We need a 6 inch FPV quadcopter for pilots who film while they fly fast and low, and we'd build about 1,500 a year. What they complain about is propellers in the shot. I want the middle 100 degrees of the flight camera's picture, measured across, free of blades, with the camera tilting by hand anywhere from level to 35 degrees up. It carries a 6S battery (22.2 V) of up to 450 g on two 20 mm straps and an action camera of up to 150 g, and both must stay put in an 8 g pull-out. Each rotor should pull 21 N on a full pack. Aim for 464 g without battery and action camera. With propellers turning it has to fit a 400 by 350 mm footprint.

These things are given. The flight camera is 19 mm wide with M2 threads in its sides. The video transmitter is 29 by 30 by 13 mm with M2 holes 20 mm square. The battery plug is an XT60. The action camera has the usual two 3 mm fingers at 6.2 mm pitch and an M5 bolt. It flies outdoors in air up to 40 °C, lands in grass and grit, and crashes a lot. If a pilot wrecks an arm, he must be able to change it with hex keys and no soldering iron. It should show lights below and along its sides at dusk, and beep when it's lost.

We're a small drone maker with our own machining, moulding and board assembly, and we build our own motors around bought windings. We hold no carbon sheet or titanium, and our printers can't run rubbery plastics.

# The design

Places are in mm from a point under the middle of the board stack: x to the left, y to the rear, z up from the ground.

**1. Loads first**
- In an 8 g pull-out the battery presses with 0.45 × 9.81 × 8 = 35 N and the action camera with 12 N.
- Each motor pulls its arm up with 21 N.
- Crashes have no fixed number. I want arms that yield late and come off singly.

**2. Getting the blades out of the picture**
- A true X with a 263 mm motor diagonal puts the front motors at about (±93, -93). Seen from the lens, their discs then start only 24° off the axis.
- I pull the front motors back and out to (±105.4, -43.3) and put the rear ones at (±100.8, 119.3). The discs now start about 60° off the axis on each side.
- Front and rear motors on one side are 162.7 mm apart, so 152.4 mm discs clear each other by 10 mm. The swept footprint is 363 × 315 mm.
- The price is a long rear arm.

**3. Arms that can be changed in the field**
- A one-piece frame has fewer joints, but one bent arm scraps it. I use four arms, 6 mm thick, clamped between a bottom and a middle plate of 3 mm.
- Each arm has two M3 screws of its own. At the nearest board-stack screw its root is an open fork, so the arm slides out sideways and the stack stays bolted.
- Motor leads run on top of the arm under a taped cover, so they stay soldered. Each light strand has its own plug.

**4. Aluminium, and what it weighs**
- Carbon laminate would be lighter, but we hold none. 6061 and 7075 are equally stiff, so strength decides.
- The rear arm is worst: 21 N × 118 mm / 57 mm³ = 43 MPa at the plates' edge, with the light groove taken off the section.
- It yields at about 480 × 57 / 118 = 230 N at the motor in 7075-T6, against about 130 N in 6061. I take 7075-T6.
- The mass target suffers. A count of the parts and cables comes to about 570 g.

**5. Battery above, feet below**
- Slung underneath, the pack would take every landing and need legs as tall as itself. It goes on the top plate.
- The plate is thinned to 1.5 mm along its middle. Two full-depth rails, each 4.7 mm wide, carry the load: 35 N × 50 mm / 4 / 14.1 mm³ = 31 MPa.
- Straps pass through 1.2 mm slots between side panels and top plate.
- Soft TPU guards under the motors are the feet. TPU bumpers cover the nose and tail of the bottom plate.
- The motor screws pass through the guards. At an assumed 1,200 N each, a head would press on the TPU with 1,200 N / 15.7 mm² = 76 MPa; it would creep and the screw go slack. A flanged 6061-T6 sleeve round each screw takes the clamping instead, with 1,200 / 7.9 = 152 MPa in its wall against about 275 MPa at yield. Its flange holds the guard. It is 3 mm long, so an M3 × 12 screw reaches 3 mm into the motor base.

**6. A rotor that makes 21 N**
- Ideal power for 21 N through a 152 mm disc is 460 W. At an assumed 60% efficiency and 30,000 rpm, that asks for 0.24 N m.
- A 25 × 6 mm stator at 1,500 rpm/V gives 6.4 mN m/A: 0.19 N m at 30 A for good and 0.25 N m at 40 A. Full thrust is a burst.
- The bell is 7075 for low mass. A pressed-in steel ring carries the magnets' flux, and a comb of 14 pockets in the bell spaces the magnets.
- Two 684 bearings (4 × 9 × 4 mm) sit against a shoulder in the base. The pull goes through shaft, end screw and washer into the lower bearing and that shoulder. A squeezed rubber ring on the upper bearing takes up play.
- The shaft is 42CrMo4, bored hollow, with an M5 thread for the propeller nut.

**7. Current and heat**
- Four motors at 40 A draw 160 A, under the speed controller's 170 A limit. The socket is sold as a 60 A type; whether it and the battery leads bear that continuously is to be tested. Even 30 A a motor makes 120 A, so the speed controller cuts the sum to 60 A after a burst; how long a burst may last has to be measured before any flight. A loaded hover takes about 8 A.
- The speed controller lies lowest. Its twelve low transistors press a gap pad onto the middle plate, which spreads the heat into the arms.
- I estimate 22 W lost at 30 A a motor. Through 1 mm of pad at 6 W/mK and 360 mm² that costs about 10 K.

**8. A nose the camera can tilt in**
- Two moulded cheeks hold the camera by its M2 side threads. The screws are both pivot and clamp, from 13° down to 40° up.
- The camera case passes 0.4 mm under the top plate at its closest. The lens rises into an 18 mm notch between the plate's two prongs.

**9. One printed tail**
- The tail holder aims the XT60 socket up and back at 40°, so the plug goes in behind the pack. It also snaps in the antenna and carries the receiver.
- Cheeks, side panels and tail holder all slide over the standoffs and are trapped by the top plate, so they need no frame screws.

**10. Wires**
- Three 2.3 mm leads a motor go under the bell's rim, through the cover and under a hood in the side panel to pads on top of the speed controller.
- Battery leads pass over the transmitter. The boards' signal wires use plugs of 1 mm pitch.
- A small board behind the flight camera carries the buzzer and sockets for seven lights: four arm strands, two panel strands and one belly light.

**Making**
- Plates and arms: milled from 7075-T6 sheet and anodised.
- Motor bases and bells: turned, then milled. Flux rings: turned. Shafts: turned and ground. Standoffs, tail spacers and screw sleeves: turned from 6061-T6.
- Propellers, panels, cheeks, guards and bumpers: injection moulded, which asks for draft and even walls. TPU is moulded because we can't print it. The propeller tips are 1.3 mm thick so that they fill.
- Tail holder and action camera mount: printed in PA12, as both are full of undercuts.
- Wire covers: sawn from one polycarbonate profile.
- Boards: etched and reflowed. Stators, magnets, bearings, camera, transmitter, receiver, antenna and socket are bought.

**Assembly and service**
1. Build the rotors, balance them, and slide them into their bases.
2. Lay the arms on the bottom plate, add the middle plate with its press nuts, and screw up from below.
3. Add bumpers and standoffs, put on the guards and their sleeves, then screw each motor on through them.
4. Fit gap pad, speed controller, wire covers, flight controller, light board and transmitter.
5. Slide on tail, panels and cheeks. Fit the camera, close with top plate and mount, then add the propellers.
6. To change an arm: undo its two screws from below and the seven top screws over the other standoffs, then lift off the top plate with the freed standoff still on it. Unplug the light, peel off the cover, undo four motor screws, ease the stack screw at the fork by half a turn, and slide the arm out.

**Check against the brief**
- Blade-free picture, 100°: met, about 120° at the worst tilt.
- Tilt, level to 35°: met, -13° to 40°.
- Footprint, 400 × 350 mm: met, 363 × 315 mm.
- Mass, 464 g: missed, about 570 g, mostly because of the aluminium. Plates and arms weigh about 200 g. Bought-in carbon of the same sizes would save 200 × (1 - 1.6 / 2.8) = 86 g, which still misses, and would spread the speed controller's heat far worse. Do you accept 570 g?
- Thrust, 21 N: to be tested. It needs almost the full peak torque.
- Battery at 8 g: the plate holds, at 31 MPa against about 480 MPa at yield; strap grip is to be tested, and whether the straps pass their 1.2 mm slots.
- Action camera at 8 g: to be tested on the printed mount.
- Air at 40 °C: to be tested at 30 A a motor.
- Arm change without soldering: met, but the top plate must come off.
- Grass and grit: to be tested, as the motors are open.
- Frequent crashes: not shown. A rear arm yields at about 230 N at its motor; drop tests have to find what arms, plates and moulded parts really get.
- Given interfaces: met. The camera has 19 mm between the cheeks, the 29 mm transmitter 30.4 mm between the panels and M2 holes 20 mm square, the battery an XT60E-M socket, and the action camera 3.3 mm slots at 6.2 mm pitch with a 5.2 mm bolt hole.
- Lights: fitted; how far they are seen is to be tested.
- Beeping when lost: missed, as the buzzer falls silent if a crash throws the battery off. It needs a small cell of its own and a circuit that then sounds it. The cell's place and charging have to be worked out, and how the circuit tells a crash from a plug pulled by hand. How far the buzzer is heard is to be tested.
- 1,500 a year: open. That is 6,000 motors, 6,000 arms, 4,500 plates and 3,000 printed parts, whose hours have to be worked out against our machines.

**Weak spots**
- Aluminium stays bent after a hard crash.
- The lens stands 2.5 to 4 mm ahead of the cheeks, so it can hit first. The cheeks' brows must be drawn forward past it, yet stay out of the picture, before release.
- Pack and action camera sit ahead of the thrust centre at y = 38. If the bare craft balances there, they move the balance about 17 mm forward, and the front rotors then carry some 60%. The bare craft's own balance has to be worked out, and the pack moved back as far as that asks. The tail holder's head rises right behind the top plate, at y = 67, so it may have to move back too.
- There is no fuse in the battery line. One must go into the plus lead right behind the socket; its rating has to be worked out, to pass bursts of 160 A and open on a short, and its fit checked, as the tail posts and the transmitter leave little room there.

**No fuse, a mute buzzer**
- The model that follows still lacks the fuse and the buzzer's cell with its circuit, which add a few grams. The fuse and the unmeasured burst time hold up its release for any flight, the cell only its release for sale.

design.py (build123d, millimetres) builds the pieces and their assembly, and ends with product, the parts list, where each made piece names the folder of its shop programs. Its other words: bodies: what moves as one, the first standing still; joins: how the copies of a body hold; joints: a tree, each at 0 in the pose drawn; holds_by: the pair that keeps a setting, or hand, or load; cables: drawn only; order: each copy with the way it comes from, and how far; show: about six seconds of the product at work; carries: the load of its use; yearly: how many are made in a year; spec: the ratings, loads, sizes and flows of such a product; drives: what moves each axis; tools: tool points with their payload; balances: it walks, flies, swims or balances; tolerances: datums, sizes and fits that matter, by piece. Part 1 of 2:

FILE: design.py
"""Six-inch deadcat FPV quadcopter. The nose points to -y, the craft's left is +x, the origin lies under the board stack."""

import math

from build123d import *


# Levels
PLATE_T = 3
ARM_T = 6
ARM_Z = 10
STANDOFF_L = 19
BOTTOM_Z = ARM_Z - PLATE_T
MIDDLE_Z = ARM_Z + ARM_T
DECK_Z = MIDDLE_Z + PLATE_T
TOP_Z = DECK_Z + STANDOFF_L
ROOF_Z = TOP_Z + PLATE_T

# Rotor axes and arms of the left side
FRONT_MOTOR, FRONT_SWEEP = (105.4, -43.3), -14.5
REAR_MOTOR, REAR_SWEEP = (100.8, 119.3), 49.5
BLADE_ANGLES = (96, 87, 30, 23)  # front left, front right, rear right, rear left
ARM_W = 10.5
GROOVE = 1.6  # width and depth of the groove for the light strand
PAD_BORE = 6

# Screw places of the left side
NOSE_POST, FRONT_POST, REAR_POST, TAIL_POST = (12.8, -63.5), (12.5, -25.5), (12.5, 24.5), (10, 63.5)
FRONT_BOLT, REAR_BOLT = (24.8, -21.4), (23.1, 25.1)
LIGHT_POST = (5, -42)
STACK_PITCH = 20  # 20 x 20 board pattern, M3
SPARE_PITCH, SPARE_Y = 30.5, -1  # 30.5 x 30.5 board pattern, M3
VTX_Y, VTX_PITCH = 44, 20  # 20 x 20 transmitter pattern, M2
M3_HOLE, M3_CORE, M2_HOLE = 3.2, 2.5, 2.2
PRESS_NUT_D, PRESS_NUT_H, PRESS_SHANK_D, PRESS_SHANK_H = 6.3, 1.5, 4.2, 0.9  # self-clinching nut M3: 4.8 or more from an edge
PRESS_SEAT_D = 6.6
STANDOFF_D, NOSE_STANDOFF_D, POST_THREAD_L = 5, 4.5, 9
EDGE_BREAK = 0.3

# Plate outlines and windows of the left side: x, y and a corner radius where it isn't the usual one
WAIST_X, ARM_SEAM_Y = 17, -2
FRONT_WAIST = [(30.6, -18, 1.5), (WAIST_X, -13.5, 13)]
REAR_WAIST = [(WAIST_X, 6, 14), (26.5, 14.5, 6), (32.5, 23.5, 2.5)]
LOBES = [(28, -28.7, 1.5), *FRONT_WAIST, *REAR_WAIST, (22, 32.4, 1.5), (17.3, 28.6, 1.6)]
NOSE_EDGE = [(0, -65.6, 8), (6.5, -64.4, 3), (10, -67.2), (14.5, -67.2), (16.5, -65.2), (16.5, -57)]
TAIL_EDGE = [(14, 52), (14, 65.5), (12, 67.5), (8, 67.5), (5.5, 65.8)]
BOTTOM_OUTLINE = [*NOSE_EDGE, (13.5, -54), (13.5, -30, 3), *LOBES, (14, 31), (14, 35.5), (11.5, 38), (11.5, 49.5), *TAIL_EDGE]
MIDDLE_OUTLINE = [(6, -25), (6.5, -30), (15, -30, 4), *LOBES, (14.8, 30.5), (14.8, 83.2), (16.9, 86), (16.9, 90), (11, 90), (11, 71), (7.5, 67.5)]
TOP_OUTLINE = [(7, -57), (9, -60), (9, -67.2, 3), (16.5, -67.2, 3.5), (16.5, -59), (13.8, -52, 6), (13.8, -37, 6), (16.4, -30), (16.4, -21), (14, -18),
               (14, 18), (16.2, 20.5), (16.2, 28.5), (14, 31), (14, 58.5), (15, 60), (15, 67.3)]
PLATE_R, WINDOW_R = 2, 0.85
BOTTOM_WINDOWS = [[(1.7, -26), (4.5, -24), (4.5, -16.5), (1.7, -18.5)],
                  [(1.7, 15), (4.4, 17), (4.4, 24.5), (1.7, 23)],
                  [(1.7, 32.3), (3.7, 32.3), (3.7, 37.3), (7.5, 40.6), (6, 42.3), (1.7, 38.5)],
                  [(1.7, 42.6), (6.5, 47.5), (3.7, 50.8), (3.7, 55), (1.7, 55)],
                  [(7.6, 31), (12.3, 31), (12.3, 34.8), (10, 37.6), (7.6, 35.5)],
                  [(7.6, 56.8), (7.6, 52.3), (10, 50.2), (12.3, 53), (12.3, 56.8)]]
NOSE_WINDOW = [(2.5, -61.8), (4, -57.8), (0, -53.6)]
BUZZER_Y, BUZZER_PORT_D = -35.5, 8
BELLY_W, BELLY_L = 9, 12
JOINT_ROOM_X, JOINT_ROOM_Y = 4, 14.5  # room for the solder joints of the battery leads
MIDDLE_WINDOWS = [[(JOINT_ROOM_X, JOINT_ROOM_Y, 2), (JOINT_ROOM_X, 29, 2)], [(7, 33, 2), (7, 55, 2)], [(6, -22, 2), (6, -15, 2)]]  # under the battery pads, the transmitter and the converter's coil
TAIL_EAR = (14, 87.3)
TOP_WINDOWS = [[(2, -13), (2, -22.5), (4.5, -26.5), (6.8, -26.5), (6.8, -21.5), (3.9, -18), (3.9, -13)],
               [(4.4, -10), (8.4, -13.3), (8.4, -7)],
               [(2.3, 11.5), (4, 8.8), (7, 8.8), (7, 13.8), (4.3, 13.8)],
               [(2.8, 18), (6.3, 20), (6.3, 24), (2.8, 25.6)],
               [(1.8, 32.3), (4, 32.3), (4, 36), (7.8, 39.3), (7.8, 42.6), (5.6, 42.3), (1.8, 38.3)],
               [(2, 43), (6.5, 47.5), (3.9, 50.6), (3.9, 55), (2, 55)]]
TOP_CHEVRON = [(0, -35.5), (6.5, -32), (6.5, -28.5), (0, -31)]
TOP_RELIEF, RELIEF_DEPTH = [(9.3, -54), (9.3, 58)], 1.5  # lightens the top plate from below

# Arm roots between the plates, and the way of the light leads under them
CHANNEL_X, FORK_W = 6.5, 3.4  # an open fork takes the stack screw, so that an arm slides out sideways once its own two screws are out
FORK = [(CHANNEL_X, -FORK_W / 2, 0.5), ((STACK_PITCH + FORK_W) / 2, -FORK_W / 2, 1.5), ((STACK_PITCH + FORK_W) / 2, FORK_W / 2, 1.5), (CHANNEL_X, FORK_W / 2, 0.5)]
FRONT_FORK, REAR_FORK = ([(x, y + side * STACK_PITCH / 2, r) for x, y, r in FORK] for side in (-1, 1))
FRONT_ROOT = [(15, -29.7, 4), (CHANNEL_X, -29.7), *FRONT_FORK, (CHANNEL_X, ARM_SEAM_Y - 0.1, 0.5), (WAIST_X, ARM_SEAM_Y - 0.1, 0.5), *FRONT_WAIST[::-1]]
REAR_ROOT = [*REAR_WAIST[::-1], (WAIST_X, ARM_SEAM_Y + 0.1, 0.5), (CHANNEL_X, ARM_SEAM_Y + 0.1, 0.5), *REAR_FORK, (CHANNEL_X, 28.8)]
FRONT_SHANK, REAR_SHANK = (78.5, 78.5), (118, 121.5)  # from the motor to the root, along the two edges
FRONT_WAY = [(33, -24.6), (27, -25.3), (21, -24.3), (15, -20.8), (5, -20.8)]
REAR_WAY = [(27, 32.9), (20.5, 28.5), (17.5, 23), (13, 19.5), (5, 19.5)]
GROOVE_START = 15
FRONT_STRAND_L, REAR_STRAND_L, PANEL_STRAND_L, STRAND_W = 57, 96, 19, 1.2

# Motor pad and guard, about the motor's axis with x outward along the arm
PAD_OUTLINE = [(-11.5, -ARM_W / 2), (-11, -8), (-8.3, -10.5), (0.4, -9.5, 6), (5.8, -11.3), (9.3, -9.4), (10.9, -5), (9.3, -0.3, 3), (14.8, 8.5, 1), (12.2, 12, 1),
               (6.7, 12.2, 4), (-2, 9, 6), (-8.4, 10.7), (-11, 8), (-11.5, ARM_W / 2)]
GUARD_OUTLINE = [(-12.9, -8.8), (-8.8, -12.2), (0.3, -11.2), (6.1, -13), (10.6, -10.5), (12.6, -5), (11.1, -0.5), (16.8, 8.5), (13, 13.7), (6.5, 13.9), (-2.1, 10.7), (-8.9, 12.4), (-12.9, 8.8)]
GUARD_RIM_Z, GUARD_BELT_Z, GUARD_SEAT_Z = 15.5, 8.5, 7.5
GUARD_SLEEVE_D, GUARD_FLANGE_D, GUARD_FLANGE_T = 4.5, 6, 0.5  # the sleeves take the motor screws' clamping past the soft guard
FOOT_SCALE, FOOT_CENTRE = 0.3, (2, 0.3)
GUARD_PLAY = 0.1
HEAD_BORE = 6.2
DRAFT = 1

# Bumpers
BUMPER_Z, BUMPER_SEAT_Z, TAIL_BUMPER_TOP = 4, 5.2, 13
NOSE_BUMPER = [(0, -67.2, 8), (6.1, -66, 2), (9.5, -68.7), (15.2, -68.7), (18.1, -65.9), (18.1, -56, 0.8), (12, -56.5), (8.5, -60.3), (0, -62, 12)]
TAIL_BUMPER = [(5, 59.8), (9.5, 57.6), (15.7, 59.6), (15.7, 66.2), (12.7, 69.1), (7.5, 69.1), (5, 67.4)]

# Wire covers: length and distance from the motor
FRONT_COVER, REAR_COVER = (50, 23), (68, 42)
COVER_W, COVER_H, COVER_BEVEL, COVER_WALL = 10, 3.8, 1.8, 1

# Motor, z from the top of the arm
MOTOR_PCD = 16  # 16 x 16 motor pattern: four M3 on a 16 mm circle
FOOT_D, FOOT_H, SCALLOP_D, SCALLOP_PCD = 22, 4, 7, 21
STATOR_D, STATOR_H, STATOR_BORE, STATOR_Z = 25, 6, 11, 7
TEETH, TOOTH_W, YOKE_D, SHOE_T, SLOT_OPENING, COIL_END = 12, 2.2, 14, 0.9, 1.4, 1.7
COLLAR_D = 12.6
BEARING_BORE, BEARING_D, BEARING_W, INNER_RING_D, OUTER_RING_BORE = 4, 9, 4, 5.6, 6  # bearing 684
BALL_D, BALL_PCD, BALL_PLAY = 1.4, 6.5, 0.03  # its balls are drawn as one ring, which runs in the inner ring's race
LOWER_BEARING_Z, UPPER_BEARING_Z, BEARING_SHOULDER_D = 3.2, 9.7, 7.6
BASE_H = UPPER_BEARING_Z + BEARING_W
BEARING_SEAT_D, BEARING_SEAT_BAND = BEARING_D - 0.006, [-0.006, 0.003]  # M6: only the outer rings are pressed
GLUE_GAP = 0.03
POLES, AIR_GAP, MAGNET_T, MAGNET_H, MAGNET_ARC = 14, 0.15, 0.85, 6.5, 19
RING_BORE = STATOR_D + 2 * (AIR_GAP + MAGNET_T)
RING_D, RING_H, RING_TOP, RING_PRESS = 29.2, 8.2, 12.7, 0.05  # the ring carries the magnets' flux at under 1.7 T; the press fit centres it in the bell
RING_BAND = [0, 0.02]  # on its outside diameter, so that it stays tight in a hot bell
MAGNET_TOP, COMB_R, COMB_REACH, COMB_PLAY = 13.3, 12.9, 14.45, 0.1  # the magnets stand out of the ring into a comb in the bell, which spaces and stops them
BELL_D, BELL_Z, BELL_H, SEAT_D = 30.8, 4, 19, 13
BELL_BORE = RING_D - RING_PRESS
BELL_OUTSIDE = [(15, BELL_Z), (BELL_D / 2, 6.5, 8), (BELL_D / 2, 17.4, 4.5), (SEAT_D / 2, 18.5), (SEAT_D / 2, BELL_H)]
BELL_HUB_Z, HUB_LEAD_IN = 15.5, 0.2
BELL_INSIDE = [(12, BELL_HUB_Z), (COMB_R, 14.6), (COMB_R, RING_TOP), (BELL_BORE / 2, RING_TOP), (BELL_BORE / 2, BELL_Z)]
POINTED_WINDOW = [(6.9, -1.7), (10, -3.9), (14.4, -2.3), (14.4, 2.3), (10, 3.9), (6.9, 1.7)]
SIDE_WINDOW = [(6.9, -0.65), (14.6, -0.65), (13.6, -5.6), (10.5, -10.2), (9.4, -6), (6, -3.7)]  # beside a single spoke
SPOKE_SETS, BELL_WINDOW_R, BELL_WINDOW_Z = 3, 1.05, 14.4
GRIP_GROOVES, GRIP_W, GRIP_DEPTH, GRIP_FROM, GRIP_TO = 6, 1, 0.2, 4.2, 5.6
SHAFT_SEAT_D, PRESS_FIT, SHAFT_COLLAR_D, JOURNAL_D, SHAFT_BORE = 5.5, 0.03, 7.5, 3.995, 2.05  # the journal is g5 and slides into the bearings by hand
DAMPER_H, DAMPER_CORD = 0.75, 1  # the squeezed ring takes up the bearings' play and preloads both with about 8 N
PRELOAD_PLACE = 0.02  # tolerance of the four faces of shaft and base that set its squeeze
SHAFT_TOP, PROP_THREAD_D, PROP_THREAD_L = 33, 5, 9.5  # M5 propeller shaft
END_THREAD_D, END_THREAD_L, WASHER_D, WASHER_T = 2.5, 6, 5.4, 0.5

# Propeller 6 x 3.5 inches. Rows: radius, leading edge, trailing edge, height of the chord's middle, thickness
PROP_PITCH, ROOT_SLOPE, HUB_SLOPE = 88.9, 0.45, 0.25
HUB_D, HUB_H, HUB_BORE = 13.5, 6.5, 5.1
HUB_POCKETS, HUB_POCKET_D, HUB_POCKET_PCD, HUB_POCKET_DEPTH = 3, 1.8, 9.3, 4  # from below and between the blades, where the hub carries least
BLADE_ROWS = [(4, 4.8, -5.1, 2.6, 3.4), (7, 4.7, -5, 2.6, 3.3), (13, 5.1, -5.9, 2.6, 2.9), (22, 5.9, -7.1, 2.8, 2.2), (31, 6.2, -7.6, 2.8, 1.7), (40, 5.9, -7.5, 2.7, 1.4),
              (49, 5.2, -7.1, 2.6, 1.35), (58, 4.3, -6.6, 2.4, 1.3), (66, 3.2, -6.1, 2.2, 1.3), (72, 1.8, -5.7, 2.1, 1.3), (76, -1.2, -5.2, 2, 1.3)]
BLADE_EDGE, ROOT_FILLET = 0.6, 0.9  # land at the trailing edge; the nose is round
AIRFOIL = [(0, 0.6, -0.45), (0.25, 0.8, -0.3), (0.8, 0.75, -0.35)]  # control points: share of the chord; back and face, as shares of the thickness
NUT_FLANGE_D, NUT_AF, NUT_H = 10.5, 8, 7.4

# Camera (19 mm micro size, M2 side threads) and its cheeks; outlines are y, z
CAMERA_PIVOT, CAMERA_TILT, CAMERA_TILT_MIN, CAMERA_TILT_MAX = (0, -56, 26.5), 16, -13, 40
CAMERA_W, CAMERA_FRONT, CAMERA_BACK, LENS_D, LENS_REACH = 19, 6, 8, 14, 16
LENS_SEAT_H, CAMERA_RIBS, CAMERA_RIB_PITCH = 3, 9, 1.7
CHEEK_X, CHEEK_BACK, CHEEK_OUT = 12.8, -50.6, 16.4
SLEEVE_PLAY, PIN_DRAFT = 0.2, 0.6

# Side panel; outlines are y, z
PANEL_X, PANEL_T = 15.2, 1.3
PANEL_FACE = PANEL_X + PANEL_T
STRAP_SLOT_Z = 36.8  # two 20 mm straps, which go on with the battery, pass between here and the top plate
HOOD_Y, HOOD_W, HOOD_Z, HOOD_ROOM_Z = 14, 12.2, 22.4, 26
HOOD_OUTSIDE = [(PANEL_X, 7.7, 27.6, 31), (19.5, 7.2, 26.2, 27.4), (22.3, 1.2, 23.5, 23.9)]  # x, half width, height of eaves and ridge
HOOD_CEILING = [(PANEL_X, HOOD_ROOM_Z), (17.8, 25.8), (19.5, 24.9), (22, HOOD_Z)]  # x, z: the motor leads climb under it to the top of the speed controller
PANEL_OUTLINE = [(-50.4, 13), (-48, 13), (-46, 9.5), (-41, 9.5), (-39, 13), (-33, 13), (-30.5, DECK_Z),
                 *[(side * HOOD_Y + way * HOOD_W / 2, z) for side in (-1, 1) for way, z in ((-1, DECK_Z), (-1, HOOD_ROOM_Z), (1, HOOD_ROOM_Z), (1, DECK_Z))],
                 (32, DECK_Z), (35, 13), (39, 13), (41, 15.5), (50, 15.5), (52, 12), (56, 12), (58, 13.5), (70, 14.5), (72, 16.5), (83.5, 16.5), (83.5, 23.5), (72.5, 23.5), (66, 31.5),
                 (70, TOP_Z), (60, TOP_Z), (58, STRAP_SLOT_Z), (32, STRAP_SLOT_Z), (30, TOP_Z), (19, TOP_Z), (17, STRAP_SLOT_Z), (-17, STRAP_SLOT_Z), (-19, TOP_Z), (-50.4, TOP_Z)]
COWL = [(-49, 14.5), (-45.6, 10.2), (-41.4, 10.2), (-39.2, 14), (-34, 14), (-31, 21), (-22, 21), (-16, 29.5), (-25, 37), (-41, 37), (-49, 29)]
COWL_ROOM = [(-47.6, 15.4), (-35, 15.4), (-30.5, 24), (-30.5, 35.6), (-40.4, 35.6), (-47.6, 28.4)]
SCOOP = [(-44.5, 18.5), (-40, 18.5), (-37.5, 29), (-40, 31.5), (-44.5, 27)]
REAR_FRAME = [(16, 29.5), (22, 21), (33, 21), (36, 16.5), (59, 16.5), (59, 28), (52, 35.6), (22, 35.6)]
FRAME_ROOM = [(29.5, 22.4), (34, 22.4), (37, 17.9), (57.6, 17.9), (57.6, 27.5), (51.4, 34.2), (29.5, 34.2)]
VENT = [(33.5, 23.5), (50, 23.5), (54, 27), (52.5, 28.6), (37.5, 28.6)]
TAIL_RIB = [(60, 29), (63, 28), (68, 37), (64.5, 37)]
COWL_H, FRAME_H, RIB_H, RELIEF_TAPER = 2.2, 1.4, 1, 30
USB_Z, USB_W, USB_H = 32.2, 13.4, 6.6  # the port clears a USB-C plug's body of 12.35 x 6.5
PANEL_STRAND = (31, 31.8)  # y, z of its front end

# Action camera mount: takes the standard's two fingers of 3 mm at a pitch of 6.2 mm, and its M5 bolt
PRONG_T, PRONG_GAP, PRONG_R, PRONG_AXIS, PRONG_HOLE = 2.9, 3.3, 7.2, (-45.5, 49), 5.2
BOSS_D, HEAD_BOSS_H, NUT_BOSS_H, NUT_POCKET_AF, NUT_POCKET_DEPTH, BOLT_ROOM_D = 11, 1.8, 3.2, 8.2, 3, 12.4  # for an ISO 4762 head or a thumb screw, and an ISO 4032 nut
MOUNT_T, MOUNT_FRONT, MOUNT_BACK, MOUNT_WASHER_T = 2, -57, -33.5, 0.5
MOUNT_RIB = [(14.5, -59.7, 0.6), (11.2, -51, 1.6), (11.2, -37.5, 1.6), (14.4, -29.3, 0.6)]  # x, y and height over the leg
MOUNT_GUSSET, RIB_W = [(11, -59.7, 0.6), (6.5, -52, 4.7)], 2.6
MOUNT_LEG = [(9.2, -67, 3), (16.3, -67, 3.4), (16.3, -59.5), (13.4, -52, 6), (13.4, -37, 6), (16.2, -29.5), (16.2, -21.8, 3.4), (8.9, -21.8, 3.4), (8.9, -31), (7, -35), (7, -56), (9.2, -60)]

# Tail: the socket's face, its slope, and sizes across that face
SOCKET_AT, TAIL_SLOPE = (0, 83.5, 45.7), 40
HEAD_W, HEAD_H, HEAD_L, HEAD_BEVEL = 30, 14, 17, 3.6
XT60_W, XT60_H, XT60_L, XT60_PITCH, XT60_PIN_D = 15.8, 8.3, 15, 7.2, 3.5  # XT60E-M panel socket
FLANGE_W, FLANGE_T, FLANGE_PITCH, PILOT_D, PILOT_DEPTH = 27, 2.5, 20.5, 1.7, 10.5
ANTENNA_DROP, ANTENNA_R, ANTENNA_ROOT, ANTENNA_PLAY = 16.7, 1.8, -8, 0.08
BULKHEAD_Z, BULKHEAD_T, FINGER_END, FINGER_T, FINGER_SLIT, LEDGE_T = -4.5, 2.5, 3.6, 0.9, 0.8, 1.2
BARB, BARB_SQUEEZE = 0.3, 0.12  # four fingers snap into the antenna's neck, press on it, and keep its root in a conical seat
PLUG_WINDOW_W, PLUG_WINDOW_H, PLUG_WINDOW_R = 3, 2.5, 0.3  # in that seat: the lead's U.FL plug, up to 2.6 wide and 2 high, is threaded through it
ANTENNA_CONE = [(ANTENNA_R - 0.6, ANTENNA_ROOT), (ANTENNA_R, ANTENNA_ROOT + 0.6)]
ANTENNA_NECK = [(ANTENNA_R, 1.8), (ANTENNA_R - BARB, 2.1), (ANTENNA_R - BARB, 2.7), (ANTENNA_R, 3.4)]
ANTENNA_PROFILE = [*ANTENNA_CONE, *ANTENNA_NECK, (ANTENNA_R, 9), (1.6, 9.5), (1.6, 13), (1.1, 14), (1.1, 39), (2.6, 40.5), (3, 42.5), (6.2, 43.5, 1), (6.2, 56.5, 1.2), (4.2, 56.5), (3.9, 56.1)]
FIN_X, FIN_T = 11.8, 3.2
FIN = [(60, DECK_Z), (98, DECK_Z), (101.5, 24), (98, 29), (89, 29), (85.5, 37), (83, 43), (68, TOP_Z), (60, TOP_Z)]
FIN_WINDOW = [(72, 31), (75, 26), (80.5, 26), (76.5, 32)]
SHELF_Y, SHELF_L, SHELF_Z, SHELF_T = 79, 14, 23.4, 1.6  # carries the receiver

# Electronics
ESC_T, FC_T, GROMMET_D, SHORT_FLANGE, LONG_FLANGE, BOARD_HOLE = 2, 1.6, 6, 2, 3, 4  # the grommets' long flanges face each other
ESC_Z = DECK_Z + SHORT_FLANGE
FC_Z = ESC_Z + ESC_T + 2 * LONG_FLANGE
STACK_SCREW_L, STACK_NUT_H = 28, 2.4
ESC_W, ESC_HALF_L, ESC_TAB_X, ESC_FRONT, ESC_REAR = 35, 19.5, 8.3, -23.5, 27.5  # its transistors of 5 x 6 push socket and battery pads out on tabs
ESC_CORNER = [(14.8, 8.8), (ESC_W / 2, 9.2), (ESC_W / 2, ESC_HALF_L), (ESC_TAB_X + 2.5, ESC_HALF_L), (ESC_TAB_X, ESC_HALF_L + 2.5)]
ESC_OUTLINE = [(ESC_TAB_X, ESC_FRONT), *[(x, -y) for x, y in ESC_CORNER[::-1]], *ESC_CORNER, (ESC_TAB_X, ESC_REAR)]
PHASE_X, PHASE_PITCH, PLUS_PAD_Y, MINUS_PAD_Y = 15.8, 3.2, 18.4, 24.7
GAP_PAD_X, GAP_PAD_T, GROMMET_PLAY = 14, 1.5, 0.3  # the transistors under the speed controller press it to 1 mm; it leads their heat into the plates and arms
NOTCH_FROM, NOTCH_TO = (STACK_PITCH / 2 + side * (GROMMET_D / 2 + GROMMET_PLAY) for side in (-1, 1))
GAP_PAD_CORNER = [(GAP_PAD_X, NOTCH_FROM), (NOTCH_FROM, NOTCH_FROM), (NOTCH_FROM, NOTCH_TO), (GAP_PAD_X, NOTCH_TO), (GAP_PAD_X, ESC_HALF_L)]
GAP_PAD_OUTLINE = [(JOINT_ROOM_X, -JOINT_ROOM_Y), (JOINT_ROOM_X, -ESC_HALF_L), *[(x, -y) for x, y in GAP_PAD_CORNER[::-1]], *GAP_PAD_CORNER,
                   (ESC_TAB_X, ESC_HALF_L), (ESC_TAB_X, ESC_REAR), (JOINT_ROOM_X, ESC_REAR), (JOINT_ROOM_X, JOINT_ROOM_Y)]  # under all twelve low transistors and the shunts
FC_W, FC_L, VIDEO_SOCKET_X = 27, 30.5, -2
LIGHT_W, LIGHT_L, LIGHT_T, LIGHT_Y = 27, 15, 1, -38
ARM_SOCKETS, PANEL_SOCKET = [(9, 4.7), (3, 4.7)], (10.5, -1.2)  # on the light board, for the left side's front arm, rear arm and panel
FEED_MOUTH, BELLY_MOUTH = (-9.3, 3.5), (9.3, 3.5)  # under it, on both sides of the buzzer
SOCKET_H, UPRIGHT_SOCKET_H = 1.5, 4.3  # from a board to the leads of its 1 mm sockets
VTX_W, VTX_L, VTX_H = 29, 30, 13
PACK_W, PACK_L, PACK_H, PACK_X = 12, 24, 4.4, -8.2
RECEIVER_W, RECEIVER_L, RECEIVER_H = 12, 18, 4.4

ON_BASE = (Align.CENTER, Align.CENTER, Align.MIN)
UNDER_TOP = (Align.CENTER, Align.CENTER, Align.MAX)


def both(*points):
    """Each place on the left and on the right."""
    return [(side * x, y) for x, y in points for side in (1, -1)]


def square(pitch, y=0):
    return both((pitch / 2, y - pitch / 2), (pitch / 2, y + pitch / 2))


def flipped(points):
    return [(-p[0], *p[1:]) for p in points]


def whole(half):
    """A symmetric outline from its left half."""
    return half + flipped([p for p in half[::-1] if p[0]])


def outline(points, radius=0, plane=Plane.XY):
    """A polygon with rounded corners; a point's third number is its own radius."""
    with BuildSketch(plane) as sketch:
        with BuildLine():
            for k, corner in enumerate(corners := rounded_corners(points, radius)):
                if len(corner) == 3:
                    ThreePointArc(*corner)
                Line(corner[-1], corners[(k + 1) % len(corners)][0])
        face = make_face(mode=Mode.PRIVATE).face()
        add(face if face.normal_at().Z > 0 else -face)
    return sketch.sketch


def rounded_corners(points, radius):
    """Start, middle and end of each corner's arc, or the corner itself where it stays sharp."""
    corners = []
    for k, point in enumerate(points):
        at, r = Vector(point[:2]), point[2] if len(point) > 2 else radius
        back, on = Vector(points[k - 1][:2]) - at, Vector(points[(k + 1) % len(points)][:2]) - at
        a, b = back.normalized(), on.normalized()
        half = math.radians(a.get_angle(b)) / 2
        reach = r and min(r / math.tan(half), 0.9 * back.length, 0.9 * on.length)
        corners.append([at + a * reach, at + (a + b).normalized() * reach * (1 - math.sin(half)) / math.cos(half), at + b * reach] if reach > 0.01 else [at])
    return corners


def inset(points, distance):
    """The corners of an anticlockwise polygon, moved in by a distance."""
    moved = []
    for k, point in enumerate(points):
        at = Vector(point[:2])
        a, b = ((q - p).normalized() for p, q in ((Vector(points[k - 1][:2]), at), (at, Vector(points[(k + 1) % len(points)][:2]))))
        shift = Vector(-a.Y - b.Y, a.X + b.X) * (distance / (1 + a.dot(b)))
        moved.append((at.X + shift.X, at.Y + shift.Y, *point[2:]))
    return moved


def level(z):
    return Plane.XY.offset(z)


def side_plane(x):
    return Plane.YZ.offset(x)


def lean(depth, angle=DRAFT):
    return depth * math.tan(math.radians(angle))


def rectangle(u0, u1, v0, v1):
    return [(u0, v0), (u1, v0), (u1, v1), (u0, v1)]


def turned_profile(points):
    """A half section, given as radius and height, for a revolve about z."""
    return outline(points, plane=Plane.XZ)


def along_arm(points, motor, sweep):
    """Places in the frame, as seen from a motor's axis with x outward along its arm."""
    return [(*tuple(Vector(p[0] - motor[0], p[1] - motor[1]).rotate(Axis.Z, -sweep))[:2], *p[2:]) for p in points]


def other_hand(part, plane=Plane.YZ):
    with BuildPart() as twin:
        add(mirror(part, about=plane, mode=Mode.PRIVATE))
    return twin.part


STACK_SCREWS, VTX_SCREWS = square(STACK_PITCH), square(VTX_PITCH, VTX_Y)
ARM_BOLTS, INNER_POSTS = both(FRONT_BOLT, REAR_BOLT), both(FRONT_POST, REAR_POST)
MOTOR_SCREWS = square(MOTOR_PCD / math.sqrt(2))
ARMS = {"front": (FRONT_MOTOR, FRONT_SWEEP, FRONT_ROOT, FRONT_SHANK, FRONT_WAY, [FRONT_BOLT, FRONT_POST, (SPARE_PITCH / 2, SPARE_Y - SPARE_PITCH / 2)]),
        "rear": (REAR_MOTOR, REAR_SWEEP, REAR_ROOT, REAR_SHANK, REAR_WAY, [REAR_BOLT, REAR_POST, (SPARE_PITCH / 2, SPARE_Y + SPARE_PITCH / 2)])}
TAIL_PLANE = Plane(SOCKET_AT, x_dir=(1, 0, 0), z_dir=(0, math.cos(math.radians(TAIL_SLOPE)), math.sin(math.radians(TAIL_SLOPE))))  # its y points down and back



def plate(half, windows, holes):
    with BuildPart() as part:
        extrude(outline(whole(half), PLATE_R), PLATE_T)
        for window in windows:
            extrude(outline(window, WINDOW_R), PLATE_T, mode=Mode.SUBTRACT)
        for diameter, places in holes.items():
            with Locations(*places):
                Cylinder(diameter / 2, PLATE_T, align=ON_BASE, mode=Mode.SUBTRACT)
    return part.part


def paired(windows):
    return [side for window in windows for side in (window, flipped(window))]


BELLY_WINDOW = rectangle(-BELLY_W / 2, BELLY_W / 2, -BELLY_L / 2, BELLY_L / 2)
BOTTOM_PLATE = (BOTTOM_OUTLINE, [*paired(BOTTOM_WINDOWS), whole(NOSE_WINDOW), BELLY_WINDOW],
                {M3_HOLE: both(NOSE_POST, TAIL_POST) + INNER_POSTS + ARM_BOLTS + STACK_SCREWS + square(SPARE_PITCH, SPARE_Y), M2_HOLE: both(LIGHT_POST), BUZZER_PORT_D: [(0, BUZZER_Y)]})
MIDDLE_PLATE = (MIDDLE_OUTLINE, [whole(window) for window in MIDDLE_WINDOWS],
                {M3_HOLE: both(TAIL_POST) + INNER_POSTS + square(SPARE_PITCH, SPARE_Y), M2_HOLE: VTX_SCREWS + both(TAIL_EAR), PRESS_SHANK_D: ARM_BOLTS + STACK_SCREWS})
TOP_PLATE = (TOP_OUTLINE, [*paired(TOP_WINDOWS), whole(TOP_CHEVRON)], {M3_HOLE: both(NOSE_POST, TAIL_POST) + INNER_POSTS})


def make_bottom_plate():
    return plate(*BOTTOM_PLATE)


def make_middle_plate():
    with BuildPart() as part:
        add(plate(*MIDDLE_PLATE))
        with Locations(level(PLATE_T)), Locations(*ARM_BOLTS, *STACK_SCREWS):
            Cylinder(PRESS_SEAT_D / 2, PRESS_NUT_H, align=UNDER_TOP, mode=Mode.SUBTRACT)
    return part.part


def make_top_plate():
    with BuildPart() as part:
        add(plate(*TOP_PLATE))
        extrude(outline(whole(TOP_RELIEF), PLATE_R), RELIEF_DEPTH, mode=Mode.SUBTRACT)
    return part.part


def arm_outline(which):
    motor, sweep, root, shank, _, _ = ARMS[which]
    edges = [(-shank[1], ARM_W / 2), (-shank[0], -ARM_W / 2)]
    root = along_arm(root[::-1], motor, sweep)
    if which == "front":  # its pad's prong points forward
        return [*[(x, -y, *rest) for x, y, *rest in PAD_OUTLINE[::-1]], *root, edges[1]]
    return [*PAD_OUTLINE, edges[0], *root, edges[1]]


def arm_groove(which):
    """The middle line of the groove, from the motor's end into the channel between the arm roots."""
    motor, sweep, _, _, way, _ = ARMS[which]
    first, *rest = along_arm(way, motor, sweep)
    return [(-GROOVE_START, 0), (first[0], 0), *rest]


def arm_holes(which):
    motor, sweep, *_, holes = ARMS[which]
    return along_arm(holes, motor, sweep) + MOTOR_SCREWS


def arm(which):
    with BuildPart() as part:
        extrude(outline(arm_outline(which), PLATE_R), ARM_T)
        with Locations(*arm_holes(which)):
            Cylinder(M3_HOLE / 2, ARM_T, align=ON_BASE, mode=Mode.SUBTRACT)
        Cylinder(PAD_BORE / 2, ARM_T, align=ON_BASE, mode=Mode.SUBTRACT)
        with BuildSketch():
            with BuildLine():
                Polyline(*arm_groove(which))
                offset(amount=GROOVE / 2)
            make_face()
        extrude(amount=GROOVE, dir=(0, 0, 1), mode=Mode.SUBTRACT)
    return part.part


def make_front_arm_left():
    return arm("front")


def make_front_arm_right():
    return other_hand(arm("front"), Plane.XZ)


def make_rear_arm_left():
    return arm("rear")


def make_rear_arm_right():
    return other_hand(arm("rear"), Plane.XZ)


# Frame hardware

def post(diameter, length, bore, thread=0):
    with BuildPart() as part:
        Cylinder(diameter / 2, length, align=ON_BASE)
        chamfer(part.edges().filter_by(GeomType.CIRCLE), EDGE_BREAK)
        Cylinder(bore / 2, length, align=ON_BASE, mode=Mode.SUBTRACT)
        if thread:
            with Locations((0, 0, 0), (0, 0, length - POST_THREAD_L)):
                Cylinder(thread / 2, POST_THREAD_L, align=ON_BASE, mode=Mode.SUBTRACT)
    return part.part


def make_standoff():
    return post(STANDOFF_D, STANDOFF_L, M3_CORE, 3)


def make_nose_standoff():
    return post(NOSE_STANDOFF_D, TOP_Z - ARM_Z, M3_CORE, 3)


def make_tail_spacer():
    return post(STANDOFF_D, ARM_T, M3_HOLE)


def cover_section():
    w, b, t = COVER_W / 2, COVER_BEVEL, COVER_WALL
    knee = t * math.tan(math.radians(22.5))
    half = [(w - b - knee, COVER_H - t), (w - t, COVER_H - b - knee), (w - t, 0), (w, 0), (w, COVER_H - b), (w - b, COVER_H)]
    return whole(half)


def cover(length):
    with BuildPart() as part:
        extrude(outline(cover_section(), plane=Plane.YZ), length)
    return part.part


def make_front_cover():
    return cover(FRONT_COVER[0])


def make_rear_cover():
    return cover(REAR_COVER[0])


# Guards and bumpers in TPU: moulded, as the shop prints no TPU

def pocket(points, radius, z0, z1, angle=DRAFT):
    """A room of that outline at z0 that widens toward z1."""
    with BuildPart() as room:
        loft([outline(points, radius, level(z0)), outline(inset(points, -lean(abs(z1 - z0), angle)), radius, level(z1))], ruled=True)
    return room.part


def head_bore(x, y, seat_z, depth):
    """A counterbore that opens downward."""
    with BuildPart() as room:
        with Locations((x, y, seat_z)):
            Cone(HEAD_BORE / 2 + lean(depth), HEAD_BORE / 2, depth, align=UNDER_TOP)
    return room.part


def guard_pocket():
    pad = inset(PAD_OUTLINE, -GUARD_PLAY)
    mouth = ARM_W / 2 + GUARD_PLAY
    return pocket([(-16, -mouth, 0), (pad[0][0], -mouth, 1), *pad[1:-1], (pad[-1][0], mouth, 1), (-16, mouth, 0)], PLATE_R, ARM_Z, GUARD_RIM_Z + 1)


def make_guard_a():
    """Its prong points anticlockwise of the arm: rear left and front right."""
    foot = [(FOOT_CENTRE[0] + FOOT_SCALE * x, FOOT_CENTRE[1] + FOOT_SCALE * y) for x, y in GUARD_OUTLINE]
    with BuildPart() as part:
        belt = outline(GUARD_OUTLINE, PLATE_R, level(GUARD_BELT_Z))
        loft([outline(foot, PLATE_R * FOOT_SCALE), belt, outline(inset(GUARD_OUTLINE, lean(GUARD_RIM_Z - GUARD_BELT_Z)), PLATE_R, level(GUARD_RIM_Z))], ruled=True)
        add(guard_pocket(), mode=Mode.SUBTRACT)
        add(guard_core_hole(), mode=Mode.SUBTRACT)
        for x, y in MOTOR_SCREWS:
            add(head_bore(x, y, GUARD_SEAT_Z, GUARD_SEAT_Z), mode=Mode.SUBTRACT)
        with Locations(*MOTOR_SCREWS):
            Cylinder((GUARD_SLEEVE_D + GUARD_PLAY) / 2, ARM_Z, align=ON_BASE, mode=Mode.SUBTRACT)
    return part.part


def guard_core_hole():
    """Cores out the foot under the motor's shaft."""
    with BuildPart() as room:
        with Locations((0, 0, ARM_Z + 1)):
            Cone(PAD_BORE / 2 - 1, PAD_BORE / 2, ARM_Z - 2, align=UNDER_TOP)
    return room.part


def make_guard_b():
    return other_hand(make_guard_a(), Plane.XZ)


def make_guard_sleeve():
    """Stands between a motor screw's head and the arm; its flange, at the lower end, holds the guard."""
    bore, r, flange, length = M3_HOLE / 2, GUARD_SLEEVE_D / 2, GUARD_FLANGE_D / 2, GUARD_FLANGE_T + ARM_Z - GUARD_SEAT_Z
    with BuildPart() as part:
        revolve(turned_profile([(bore, 0), (flange, 0), (flange, GUARD_FLANGE_T), (r, GUARD_FLANGE_T), (r, length), (bore, length)]))
    return part.part


def bumper_pocket(edge, top):
    return pocket(inset(whole(edge), -GUARD_PLAY), PLATE_R, BOTTOM_Z, top + 1)


NOSE_BUMPER_POCKET, TAIL_BUMPER_POCKET = [*NOSE_EDGE[:-1], (NOSE_EDGE[-1][0], -50)], TAIL_EDGE


def bumper(half, edge, top, screw):
    with BuildPart() as part:
        loft([outline(inset(whole(half), lean(BOTTOM_Z - BUMPER_Z, 5)), PLATE_R, level(BUMPER_Z)), outline(whole(half), PLATE_R, level(BOTTOM_Z - 1)),
              outline(inset(whole(half), lean(top - BOTTOM_Z + 1)), PLATE_R, level(top))], ruled=True)
        add(bumper_pocket(edge, top), mode=Mode.SUBTRACT)
        for x, y in both(screw):
            add(head_bore(x, y, BUMPER_SEAT_Z, 2), mode=Mode.SUBTRACT)
        with Locations(*both(screw)):
            Cylinder(M3_HOLE / 2, BOTTOM_Z, align=ON_BASE, mode=Mode.SUBTRACT)
    return part.part


def make_nose_bumper():
    return bumper(NOSE_BUMPER, NOSE_BUMPER_POCKET, ARM_Z, NOSE_POST)


def make_tail_bumper():
    return bumper(TAIL_BUMPER, TAIL_BUMPER_POCKET, TAIL_BUMPER_TOP, TAIL_POST)


# Motor: 2506 outrunner, 12 teeth and 14 poles, 1500 rpm a volt

def make_motor_base():
    r, seat, c = STATOR_BORE / 2 - GLUE_GAP, BEARING_SEAT_D / 2, EDGE_BREAK
    shoulder_z, waist = LOWER_BEARING_Z + BEARING_W, BEARING_SHOULDER_D / 2
    with BuildPart() as part:
        revolve(turned_profile([(seat + c, 0), (FOOT_D / 2 - c, 0), (FOOT_D / 2, c), (FOOT_D / 2, FOOT_H - c), (FOOT_D / 2 - c, FOOT_H), (COLLAR_D / 2, FOOT_H), (COLLAR_D / 2, STATOR_Z),
                                (r, STATOR_Z), (r, BASE_H - c), (r - c, BASE_H), (seat + c, BASE_H), (seat, BASE_H - c), (seat, UPPER_BEARING_Z), (waist, UPPER_BEARING_Z),
                                (waist, shoulder_z), (seat, shoulder_z), (seat, c)]))
        with PolarLocations(SCALLOP_PCD / 2, 4):  # air and the three leads pass here
            Cylinder(SCALLOP_D / 2, FOOT_H, align=ON_BASE, mode=Mode.SUBTRACT)
        with Locations(*MOTOR_SCREWS):
            Cylinder(3 / 2, FOOT_H, align=ON_BASE, mode=Mode.SUBTRACT)
    return part.part


def make_stator_core():
    with BuildPart() as part:
        with BuildSketch(level(STATOR_Z)):
            Circle(STATOR_D / 2)
            Circle(STATOR_D / 2 - SHOE_T, mode=Mode.SUBTRACT)
            with PolarLocations(STATOR_D / 2, TEETH, 180 / TEETH):
                Rectangle(4 * SHOE_T, SLOT_OPENING, mode=Mode.SUBTRACT)
            with PolarLocations((YOKE_D + STATOR_D - SHOE_T) / 4 - 0.2, TEETH):
                Rectangle((STATOR_D - YOKE_D) / 2, TOOTH_W)
            Circle(YOKE_D / 2)
            Circle(STATOR_BORE / 2, mode=Mode.SUBTRACT)
        extrude(amount=STATOR_H)
    return part.part


def make_stator_winding():
    inner, outer = YOKE_D / 2 + 0.1, STATOR_D / 2 - SHOE_T - 0.4
    with BuildPart() as coil:
        for r in (inner, outer):
            width = 2 * r * math.tan(math.pi / TEETH) - 0.3
            with BuildSketch(side_plane(r)), Locations((0, STATOR_Z + STATOR_H / 2)):
                RectangleRounded(width, STATOR_H + 2 * COIL_END, 0.4 * width)
        loft()
        with Locations((0, 0, STATOR_Z)):
            Box(STATOR_D, TOOTH_W, STATOR_H, align=ON_BASE, mode=Mode.SUBTRACT)
    with BuildPart() as part:
        with PolarLocations(0, TEETH):
            add(coil.part)
        revolve(turned_profile(rectangle(inner + 0.3, inner + 1.3, STATOR_Z - 1.3, STATOR_Z - 0.4)))  # the wires from coil to coil
    return part.part


def bell_profile():
    bore, c = SHAFT_SEAT_D / 2, HUB_LEAD_IN
    return [*BELL_OUTSIDE, (bore, BELL_H), (bore, BELL_HUB_Z + c), (bore + c, BELL_HUB_Z), *BELL_INSIDE]


def bell_windows():
    """The three windows of one set of spokes."""
    turn = lambda points, angle: [tuple(Vector(p).rotate(Axis.Z, angle))[:2] for p in points]
    return [POINTED_WINDOW, turn(SIDE_WINDOW, 180 / SPOKE_SETS), turn([(x, -y) for x, y in SIDE_WINDOW], -180 / SPOKE_SETS)]


def comb_pocket():
    """The room for one magnet's end; it is open toward the axis."""
    half = [(x, lean(x, MAGNET_ARC / 2) + COMB_PLAY) for x in (COMB_R - 2, COMB_REACH)]
    return [(x, -y) for x, y in half] + half[::-1]


def make_bell():
    with BuildPart() as part:
        revolve(turned_profile(bell_profile()))
        comb = extrude(outline(comb_pocket(), BELL_WINDOW_R, level(RING_TOP)), MAGNET_TOP - RING_TOP, mode=Mode.PRIVATE)
        with PolarLocations(0, POLES):
            add(comb, mode=Mode.SUBTRACT)
        windows = [extrude(outline(window, BELL_WINDOW_R, level(BELL_WINDOW_Z)), BELL_H, mode=Mode.PRIVATE) for window in bell_windows()]
        with PolarLocations(0, SPOKE_SETS):
            add(windows, mode=Mode.SUBTRACT)
        with BuildSketch(level(BELL_H)), PolarLocations((GRIP_FROM + GRIP_TO) / 2, GRIP_GROOVES):  # these bite into the propeller's hub
            SlotCenterToCenter(GRIP_TO - GRIP_FROM, GRIP_W)
        extrude(amount=-GRIP_DEPTH, mode=Mode.SUBTRACT)
    return part.part


def make_flux_ring():
    with BuildPart() as part:
        Cylinder(RING_D / 2, RING_H, align=ON_BASE)
        Cylinder(RING_BORE / 2, RING_H, align=ON_BASE, mode=Mode.SUBTRACT)
        chamfer(part.faces().sort_by(Axis.Z)[-1].outer_wire().edges(), EDGE_BREAK)
    return part.part


def make_magnet():
    with BuildPart() as part:
        revolve(turned_profile(rectangle(STATOR_D / 2 + AIR_GAP, RING_BORE / 2 - GLUE_GAP, MAGNET_TOP - MAGNET_H, MAGNET_TOP)), revolution_arc=MAGNET_ARC)
    return part.part


def shaft_profile():
    """The outside, from the lower end up."""
    journal, collar, seat, top, c = JOURNAL_D / 2, SHAFT_COLLAR_D / 2, (SHAFT_SEAT_D + PRESS_FIT) / 2, PROP_THREAD_D / 2, EDGE_BREAK
    collar_z = BASE_H + DAMPER_H
    return [(journal - 0.2, LOWER_BEARING_Z), (journal, LOWER_BEARING_Z + 0.2), (journal, collar_z), (collar, collar_z), (collar, BELL_HUB_Z), (seat, BELL_HUB_Z),
            (seat, BELL_H - 0.45), (top, BELL_H - 0.1), (top, SHAFT_TOP - 2 * c), (top - 2 * c, SHAFT_TOP)]


def make_shaft():
    tap_z = LOWER_BEARING_Z + END_THREAD_L
    with BuildPart() as part:
        revolve(turned_profile([*shaft_profile(), (SHAFT_BORE / 2, SHAFT_TOP), (SHAFT_BORE / 2, tap_z), (END_THREAD_D / 2, tap_z), (END_THREAD_D / 2, LOWER_BEARING_Z)]))
    return part.part


def ring(outside, bore, height):
    with BuildPart() as part:
        Cylinder(outside / 2, height, align=ON_BASE)
        Cylinder(bore / 2, height, align=ON_BASE, mode=Mode.SUBTRACT)
    return part.part


def make_bearing_inner_ring():
    with BuildPart() as part:
        add(ring(INNER_RING_D, BEARING_BORE, BEARING_W))
        with Locations((0, 0, BEARING_W / 2)):
            Torus(BALL_PCD / 2, BALL_D / 2 + BALL_PLAY, mode=Mode.SUBTRACT)
    return part.part


def make_bearing_outer_ring():
    with BuildPart() as part:
        add(ring(BEARING_D, OUTER_RING_BORE, BEARING_W))
        with Locations((0, 0, BEARING_W / 2)):
            Torus(BALL_PCD / 2, BALL_D / 2)
    return part.part


def make_damping_ring():
    with BuildPart() as part:
        Torus((BEARING_BORE + DAMPER_CORD) / 2, DAMPER_CORD / 2)
    return part.part


# Propellers

def blade_slope(radius):
    return min(PROP_PITCH / (2 * math.pi * radius), ROOT_SLOPE if radius > HUB_D / 2 + 1 else HUB_SLOPE)


def chord_point(row, share):
    """The y and z of a place on the chord line, from the leading edge (0) to the trailing edge (1)."""
    radius, lead, trail, height, _ = row
    y = lead + share * (trail - lead)
    return y, height + blade_slope(radius) * (y - (lead + trail) / 2)


def blade_section(row):
    lifted = lambda share, rise: Vector(chord_point(row, share)) + (0, rise)
    with BuildSketch(side_plane(row[0])) as section:
        with BuildLine():
            for column, up in ((1, 1), (2, -1)):
                Bezier(lifted(0, 0), *[lifted(place[0], place[column] * row[4]) for place in AIRFOIL], lifted(1, up * BLADE_EDGE / 2))
            Line(lifted(1, BLADE_EDGE / 2), lifted(1, -BLADE_EDGE / 2))
        make_face()
    return section.sketch

def hub_pins():
    """The bore, and the pockets that keep the hub's wall even."""
    with BuildPart() as pins:
        Cone(HUB_BORE / 2 + lean(HUB_H, PIN_DRAFT), HUB_BORE / 2, HUB_H, align=ON_BASE)
        with PolarLocations(HUB_POCKET_PCD / 2, HUB_POCKETS, 180 / HUB_POCKETS):
            Cone(HUB_POCKET_D / 2, HUB_POCKET_D / 2 - lean(HUB_POCKET_DEPTH), HUB_POCKET_DEPTH, align=ON_BASE)
    return pins.part


def make_propeller_ccw():
    r, sunk = HUB_D / 2, 0.05
    with BuildPart() as blade:  # its root and fillet reach a little into the hub
        Cone(r - sunk, r - sunk - lean(HUB_H), HUB_H, align=ON_BASE)
        loft([blade_section(row) for row in BLADE_ROWS])
        fillet(blade.faces().filter_by(GeomType.CONE).edges().filter_by(GeomType.BSPLINE), ROOT_FILLET)
        split(bisect_by=side_plane(HUB_BORE / 2))
    with BuildPart() as part:
        Cone(r, r - lean(HUB_H), HUB_H, align=ON_BASE)
        for angle in (0, 120, 240):
            add(blade.part, rotation=(0, 0, angle))
        add(hub_pins(), mode=Mode.SUBTRACT)
    return part.part


def make_propeller_cw():
    return other_hand(make_propeller_ccw(), Plane.XZ)


# Camera cheeks and side panels, drawn for the left side

def faceted(*sections):
    """A solid through outlines (y, z) that stand at given x."""
    with BuildPart() as solid:
        loft([outline(points, plane=side_plane(x)) for x, points in sections], ruled=True)
    return solid.part


def relief(points, x, height, angle=RELIEF_TAPER):
    return faceted((x, points), (x + height, inset(points, lean(abs(height), angle))))


def sleeve_pin(place, diameter, z_narrow, z_wide):
    """Half of a sleeve's bore: it widens from the middle to the end."""
    r = diameter / 2 + SLEEVE_PLAY / 2
    with BuildPart() as pin:
        for z, radius in ((z_narrow, r), (z_wide, r + lean(abs(z_wide - z_narrow), PIN_DRAFT))):
            with BuildSketch(level(z)), Locations(place):
                Circle(radius)
        loft()
    return pin.part


def sleeve_pins(place, diameter, z0, past=1):
    middle = (z0 + TOP_Z) / 2
    return sleeve_pin(place, diameter, middle, TOP_Z + past), sleeve_pin(place, diameter, middle, z0 - past)


def make_cheek_left():
    def upright(x, y0, y1):
        return x, rectangle(y0, y1, ARM_Z + lean(abs(x - CHEEK_X)), TOP_Z - lean(abs(x - CHEEK_X)))

    y, inner = NOSE_POST[1], CAMERA_W / 2
    rail = lambda z0, z1: relief(rectangle(y + 1, CHEEK_BACK - 1, z0, z1), CHEEK_X, CHEEK_OUT - CHEEK_X - 0.6, DRAFT)
    with BuildPart() as part:
        add(faceted(upright(inner, y - 2.2, CHEEK_BACK - 0.2), upright(inner + 1.5, y - 3.6, CHEEK_BACK - 0.1), upright(CHEEK_X, y - 3.8, CHEEK_BACK)))  # wall against the camera
        add(faceted(upright(CHEEK_X, y - 3.8, y + 3.8), upright(CHEEK_OUT - 1.7, y - 3.6, y + 3.6), upright(CHEEK_OUT, y - 1.8, y + 1.8)))  # pillar
        add(faceted(upright(CHEEK_X, CHEEK_BACK - 2.6, CHEEK_BACK), upright(CHEEK_OUT, CHEEK_BACK - 1.8, CHEEK_BACK - 0.1)))  # rear rib
        add([rail(ARM_Z, ARM_Z + 3), rail(TOP_Z - 3, TOP_Z)])
        brow = [(y - 4.8, 22), (y - 3, 18), (y + 2, 18), (y + 2, 37.5), (y - 3.4, 37.5), (y - 6, 32)]
        add(faceted((CHEEK_X - 2, inset(brow, 1.2)), (CHEEK_X, brow), (CHEEK_OUT - 0.8, inset(brow, 0.3)), (CHEEK_OUT + 0.7, inset(brow, 1.8))))  # guards the lens
        add(sleeve_pins(NOSE_POST, NOSE_STANDOFF_D, ARM_Z), mode=Mode.SUBTRACT)
        with Locations(side_plane(inner)), Locations(CAMERA_PIVOT[1:]):
            Cone(M2_HOLE / 2, M2_HOLE / 2 + lean(CHEEK_X - inner), CHEEK_X - inner, align=ON_BASE, mode=Mode.SUBTRACT)
    return part.part


def make_cheek_right():
    return other_hand(make_cheek_left())


def hood(y):
    """Outside and room of the hood over one corner of the speed controller and its motor leads."""
    gable = lambda half, low, eaves, ridge: [(y - half, low), (y + half, low), (y + half, eaves), (y, ridge), (y - half, eaves)]
    tunnel = lambda top, draft: rectangle(y - HOOD_W / 2 + draft, y + HOOD_W / 2 - draft, DECK_Z - 2 + draft, top)
    outside = faceted(*[(x, gable(half, HOOD_Z + lean(x - PANEL_X), eaves, ridge)) for x, half, eaves, ridge in HOOD_OUTSIDE])
    room = faceted(*[(x, tunnel(z, lean(x - PANEL_X, 4 * DRAFT))) for x, z in HOOD_CEILING])
    return outside, room


def panel_hollows():
    """What the core takes out of the raised shapes, to keep the wall even."""
    return [relief(shape, PANEL_X, height) for shape, height in ((COWL_ROOM, COWL_H), (FRAME_ROOM, FRAME_H))] + [hood(side * HOOD_Y)[1] for side in (-1, 1)]


def panel_sleeve(place):
    x, y = place
    section = lambda at, half: (at, rectangle(y - half, y + half, DECK_Z + lean(PANEL_X - at), TOP_Z - lean(PANEL_X - at)))
    return faceted(section(PANEL_X, 3.9), section(x - 1.7, 3.75), section(x - 3.8, 1.7))


def panel_pins():
    return [pin for place in (FRONT_POST, REAR_POST) for pin in sleeve_pins(place, STANDOFF_D, DECK_Z)]


def make_panel_left():
    with BuildPart() as part:
        extrude(outline(PANEL_OUTLINE, plane=side_plane(PANEL_X)), PANEL_T)
        add([relief(COWL, PANEL_FACE, COWL_H), relief(REAR_FRAME, PANEL_FACE, FRAME_H), relief(TAIL_RIB, PANEL_FACE, RIB_H)])
        add([hood(side * HOOD_Y)[0] for side in (-1, 1)])
        add(panel_hollows(), mode=Mode.SUBTRACT)
        add([panel_sleeve(FRONT_POST), panel_sleeve(REAR_POST)])
        add(panel_pins(), mode=Mode.SUBTRACT)
        for window in (SCOOP, VENT):
            extrude(outline(window, plane=side_plane(PANEL_X)), PANEL_T + COWL_H, mode=Mode.SUBTRACT)
        with BuildSketch(side_plane(PANEL_X)), Locations((0, USB_Z)):
            SlotOverall(USB_W, USB_H)
        extrude(amount=PANEL_T, mode=Mode.SUBTRACT)
    return part.part


def make_panel_right():
    return other_hand(make_panel_left())



def mount_rib(stations):
    """A ridge on the left leg, through places x, y with their heights."""
    w, foot = RIB_W / 2, ROOF_Z + MOUNT_T
    with BuildPart() as rib:
        loft([outline([(x - w, ROOF_Z + 1), (x + w, ROOF_Z + 1), (x + w, foot), (x + w / 2, foot + h), (x - w / 2, foot + h), (x - w, foot)], plane=Plane.XZ.offset(-y)) for x, y, h in stations], ruled=True)
    return rib.part


def mount_prong():
    y, z = PRONG_AXIS
    with BuildPart() as prong:
        with BuildSketch(Plane.YZ):
            with BuildLine():
                front = Line((y - PRONG_R, ROOF_Z), (y - PRONG_R, z))
                crown = JernArc(front @ 1, (0, 1), PRONG_R, -155)
                back = PolarLine(crown @ 1, (crown @ 1).Y - ROOF_Z, direction=crown % 1, length_mode=LengthMode.VERTICAL)
                Line(back @ 1, front @ 0)
            make_face()
        extrude(amount=PRONG_T / 2, both=True)
        chamfer([edge for face in prong.faces().filter_by(Axis.X) for edge in face.edges() if edge.center().Z > ROOF_Z + 1], 0.4)  # leads the camera's fingers in
    return prong.part


def make_camera_mount():
    y, z = PRONG_AXIS
    pitch = PRONG_T + PRONG_GAP
    half_width = pitch + PRONG_T / 2
    with BuildPart() as part:
        add([mount_rib(MOUNT_RIB), mount_rib(MOUNT_GUSSET)])
        with Locations(Plane.YZ), Locations((y, z)):
            Cylinder(BOLT_ROOM_D / 2, 4 * half_width, mode=Mode.SUBTRACT)  # the bolt's head and nut pass the ribs
        extrude(outline(MOUNT_LEG, PLATE_R, level(ROOF_Z)), MOUNT_T)
        mirror(about=Plane.YZ)
        extrude(outline([(MOUNT_FRONT, ROOF_Z), (y - 6.5, ROOF_Z), (y - 6.5, ROOF_Z + 3.5), (MOUNT_FRONT + 2, ROOF_Z + 3.5), (MOUNT_FRONT, ROOF_Z + MOUNT_T)], plane=Plane.YZ), half_width + 0.5, both=True)
        extrude(outline(rectangle(MOUNT_BACK - 3.5, MOUNT_BACK, ROOF_Z, ROOF_Z + MOUNT_T), plane=Plane.YZ), half_width + 0.5, both=True)
        with GridLocations(pitch, 0, 3, 1):
            add(mount_prong())
        for x, height in ((half_width, HEAD_BOSS_H), (-half_width, -NUT_BOSS_H)):
            with BuildSketch(side_plane(x)), Locations((y, z)):
                Circle(BOSS_D / 2)
            extrude(amount=height)
        with BuildSketch(side_plane(-half_width - NUT_BOSS_H)), Locations((y, z)):  # keeps the nut from turning
            RegularPolygon(NUT_POCKET_AF / 2, 6, major_radius=False)
        extrude(amount=NUT_POCKET_DEPTH, mode=Mode.SUBTRACT)
        with Locations(Plane.YZ), Locations((y, z)):
            Cylinder(PRONG_HOLE / 2, 4 * half_width, mode=Mode.SUBTRACT)
        with Locations(level(ROOF_Z)), Locations(*both(NOSE_POST, FRONT_POST)):
            Cylinder(M3_HOLE / 2 + 0.1, MOUNT_T, align=ON_BASE, mode=Mode.SUBTRACT)
    return part.part


def xt60_outline(play):
    """XT60: square at plus, two corners cut at minus."""
    w, h = XT60_W / 2 + play, XT60_H / 2 + play
    return [(w, -h), (w, h), (2.6 - w, h), (-w, h - 2.6), (-w, 2.6 - h), (2.6 - w, -h)]
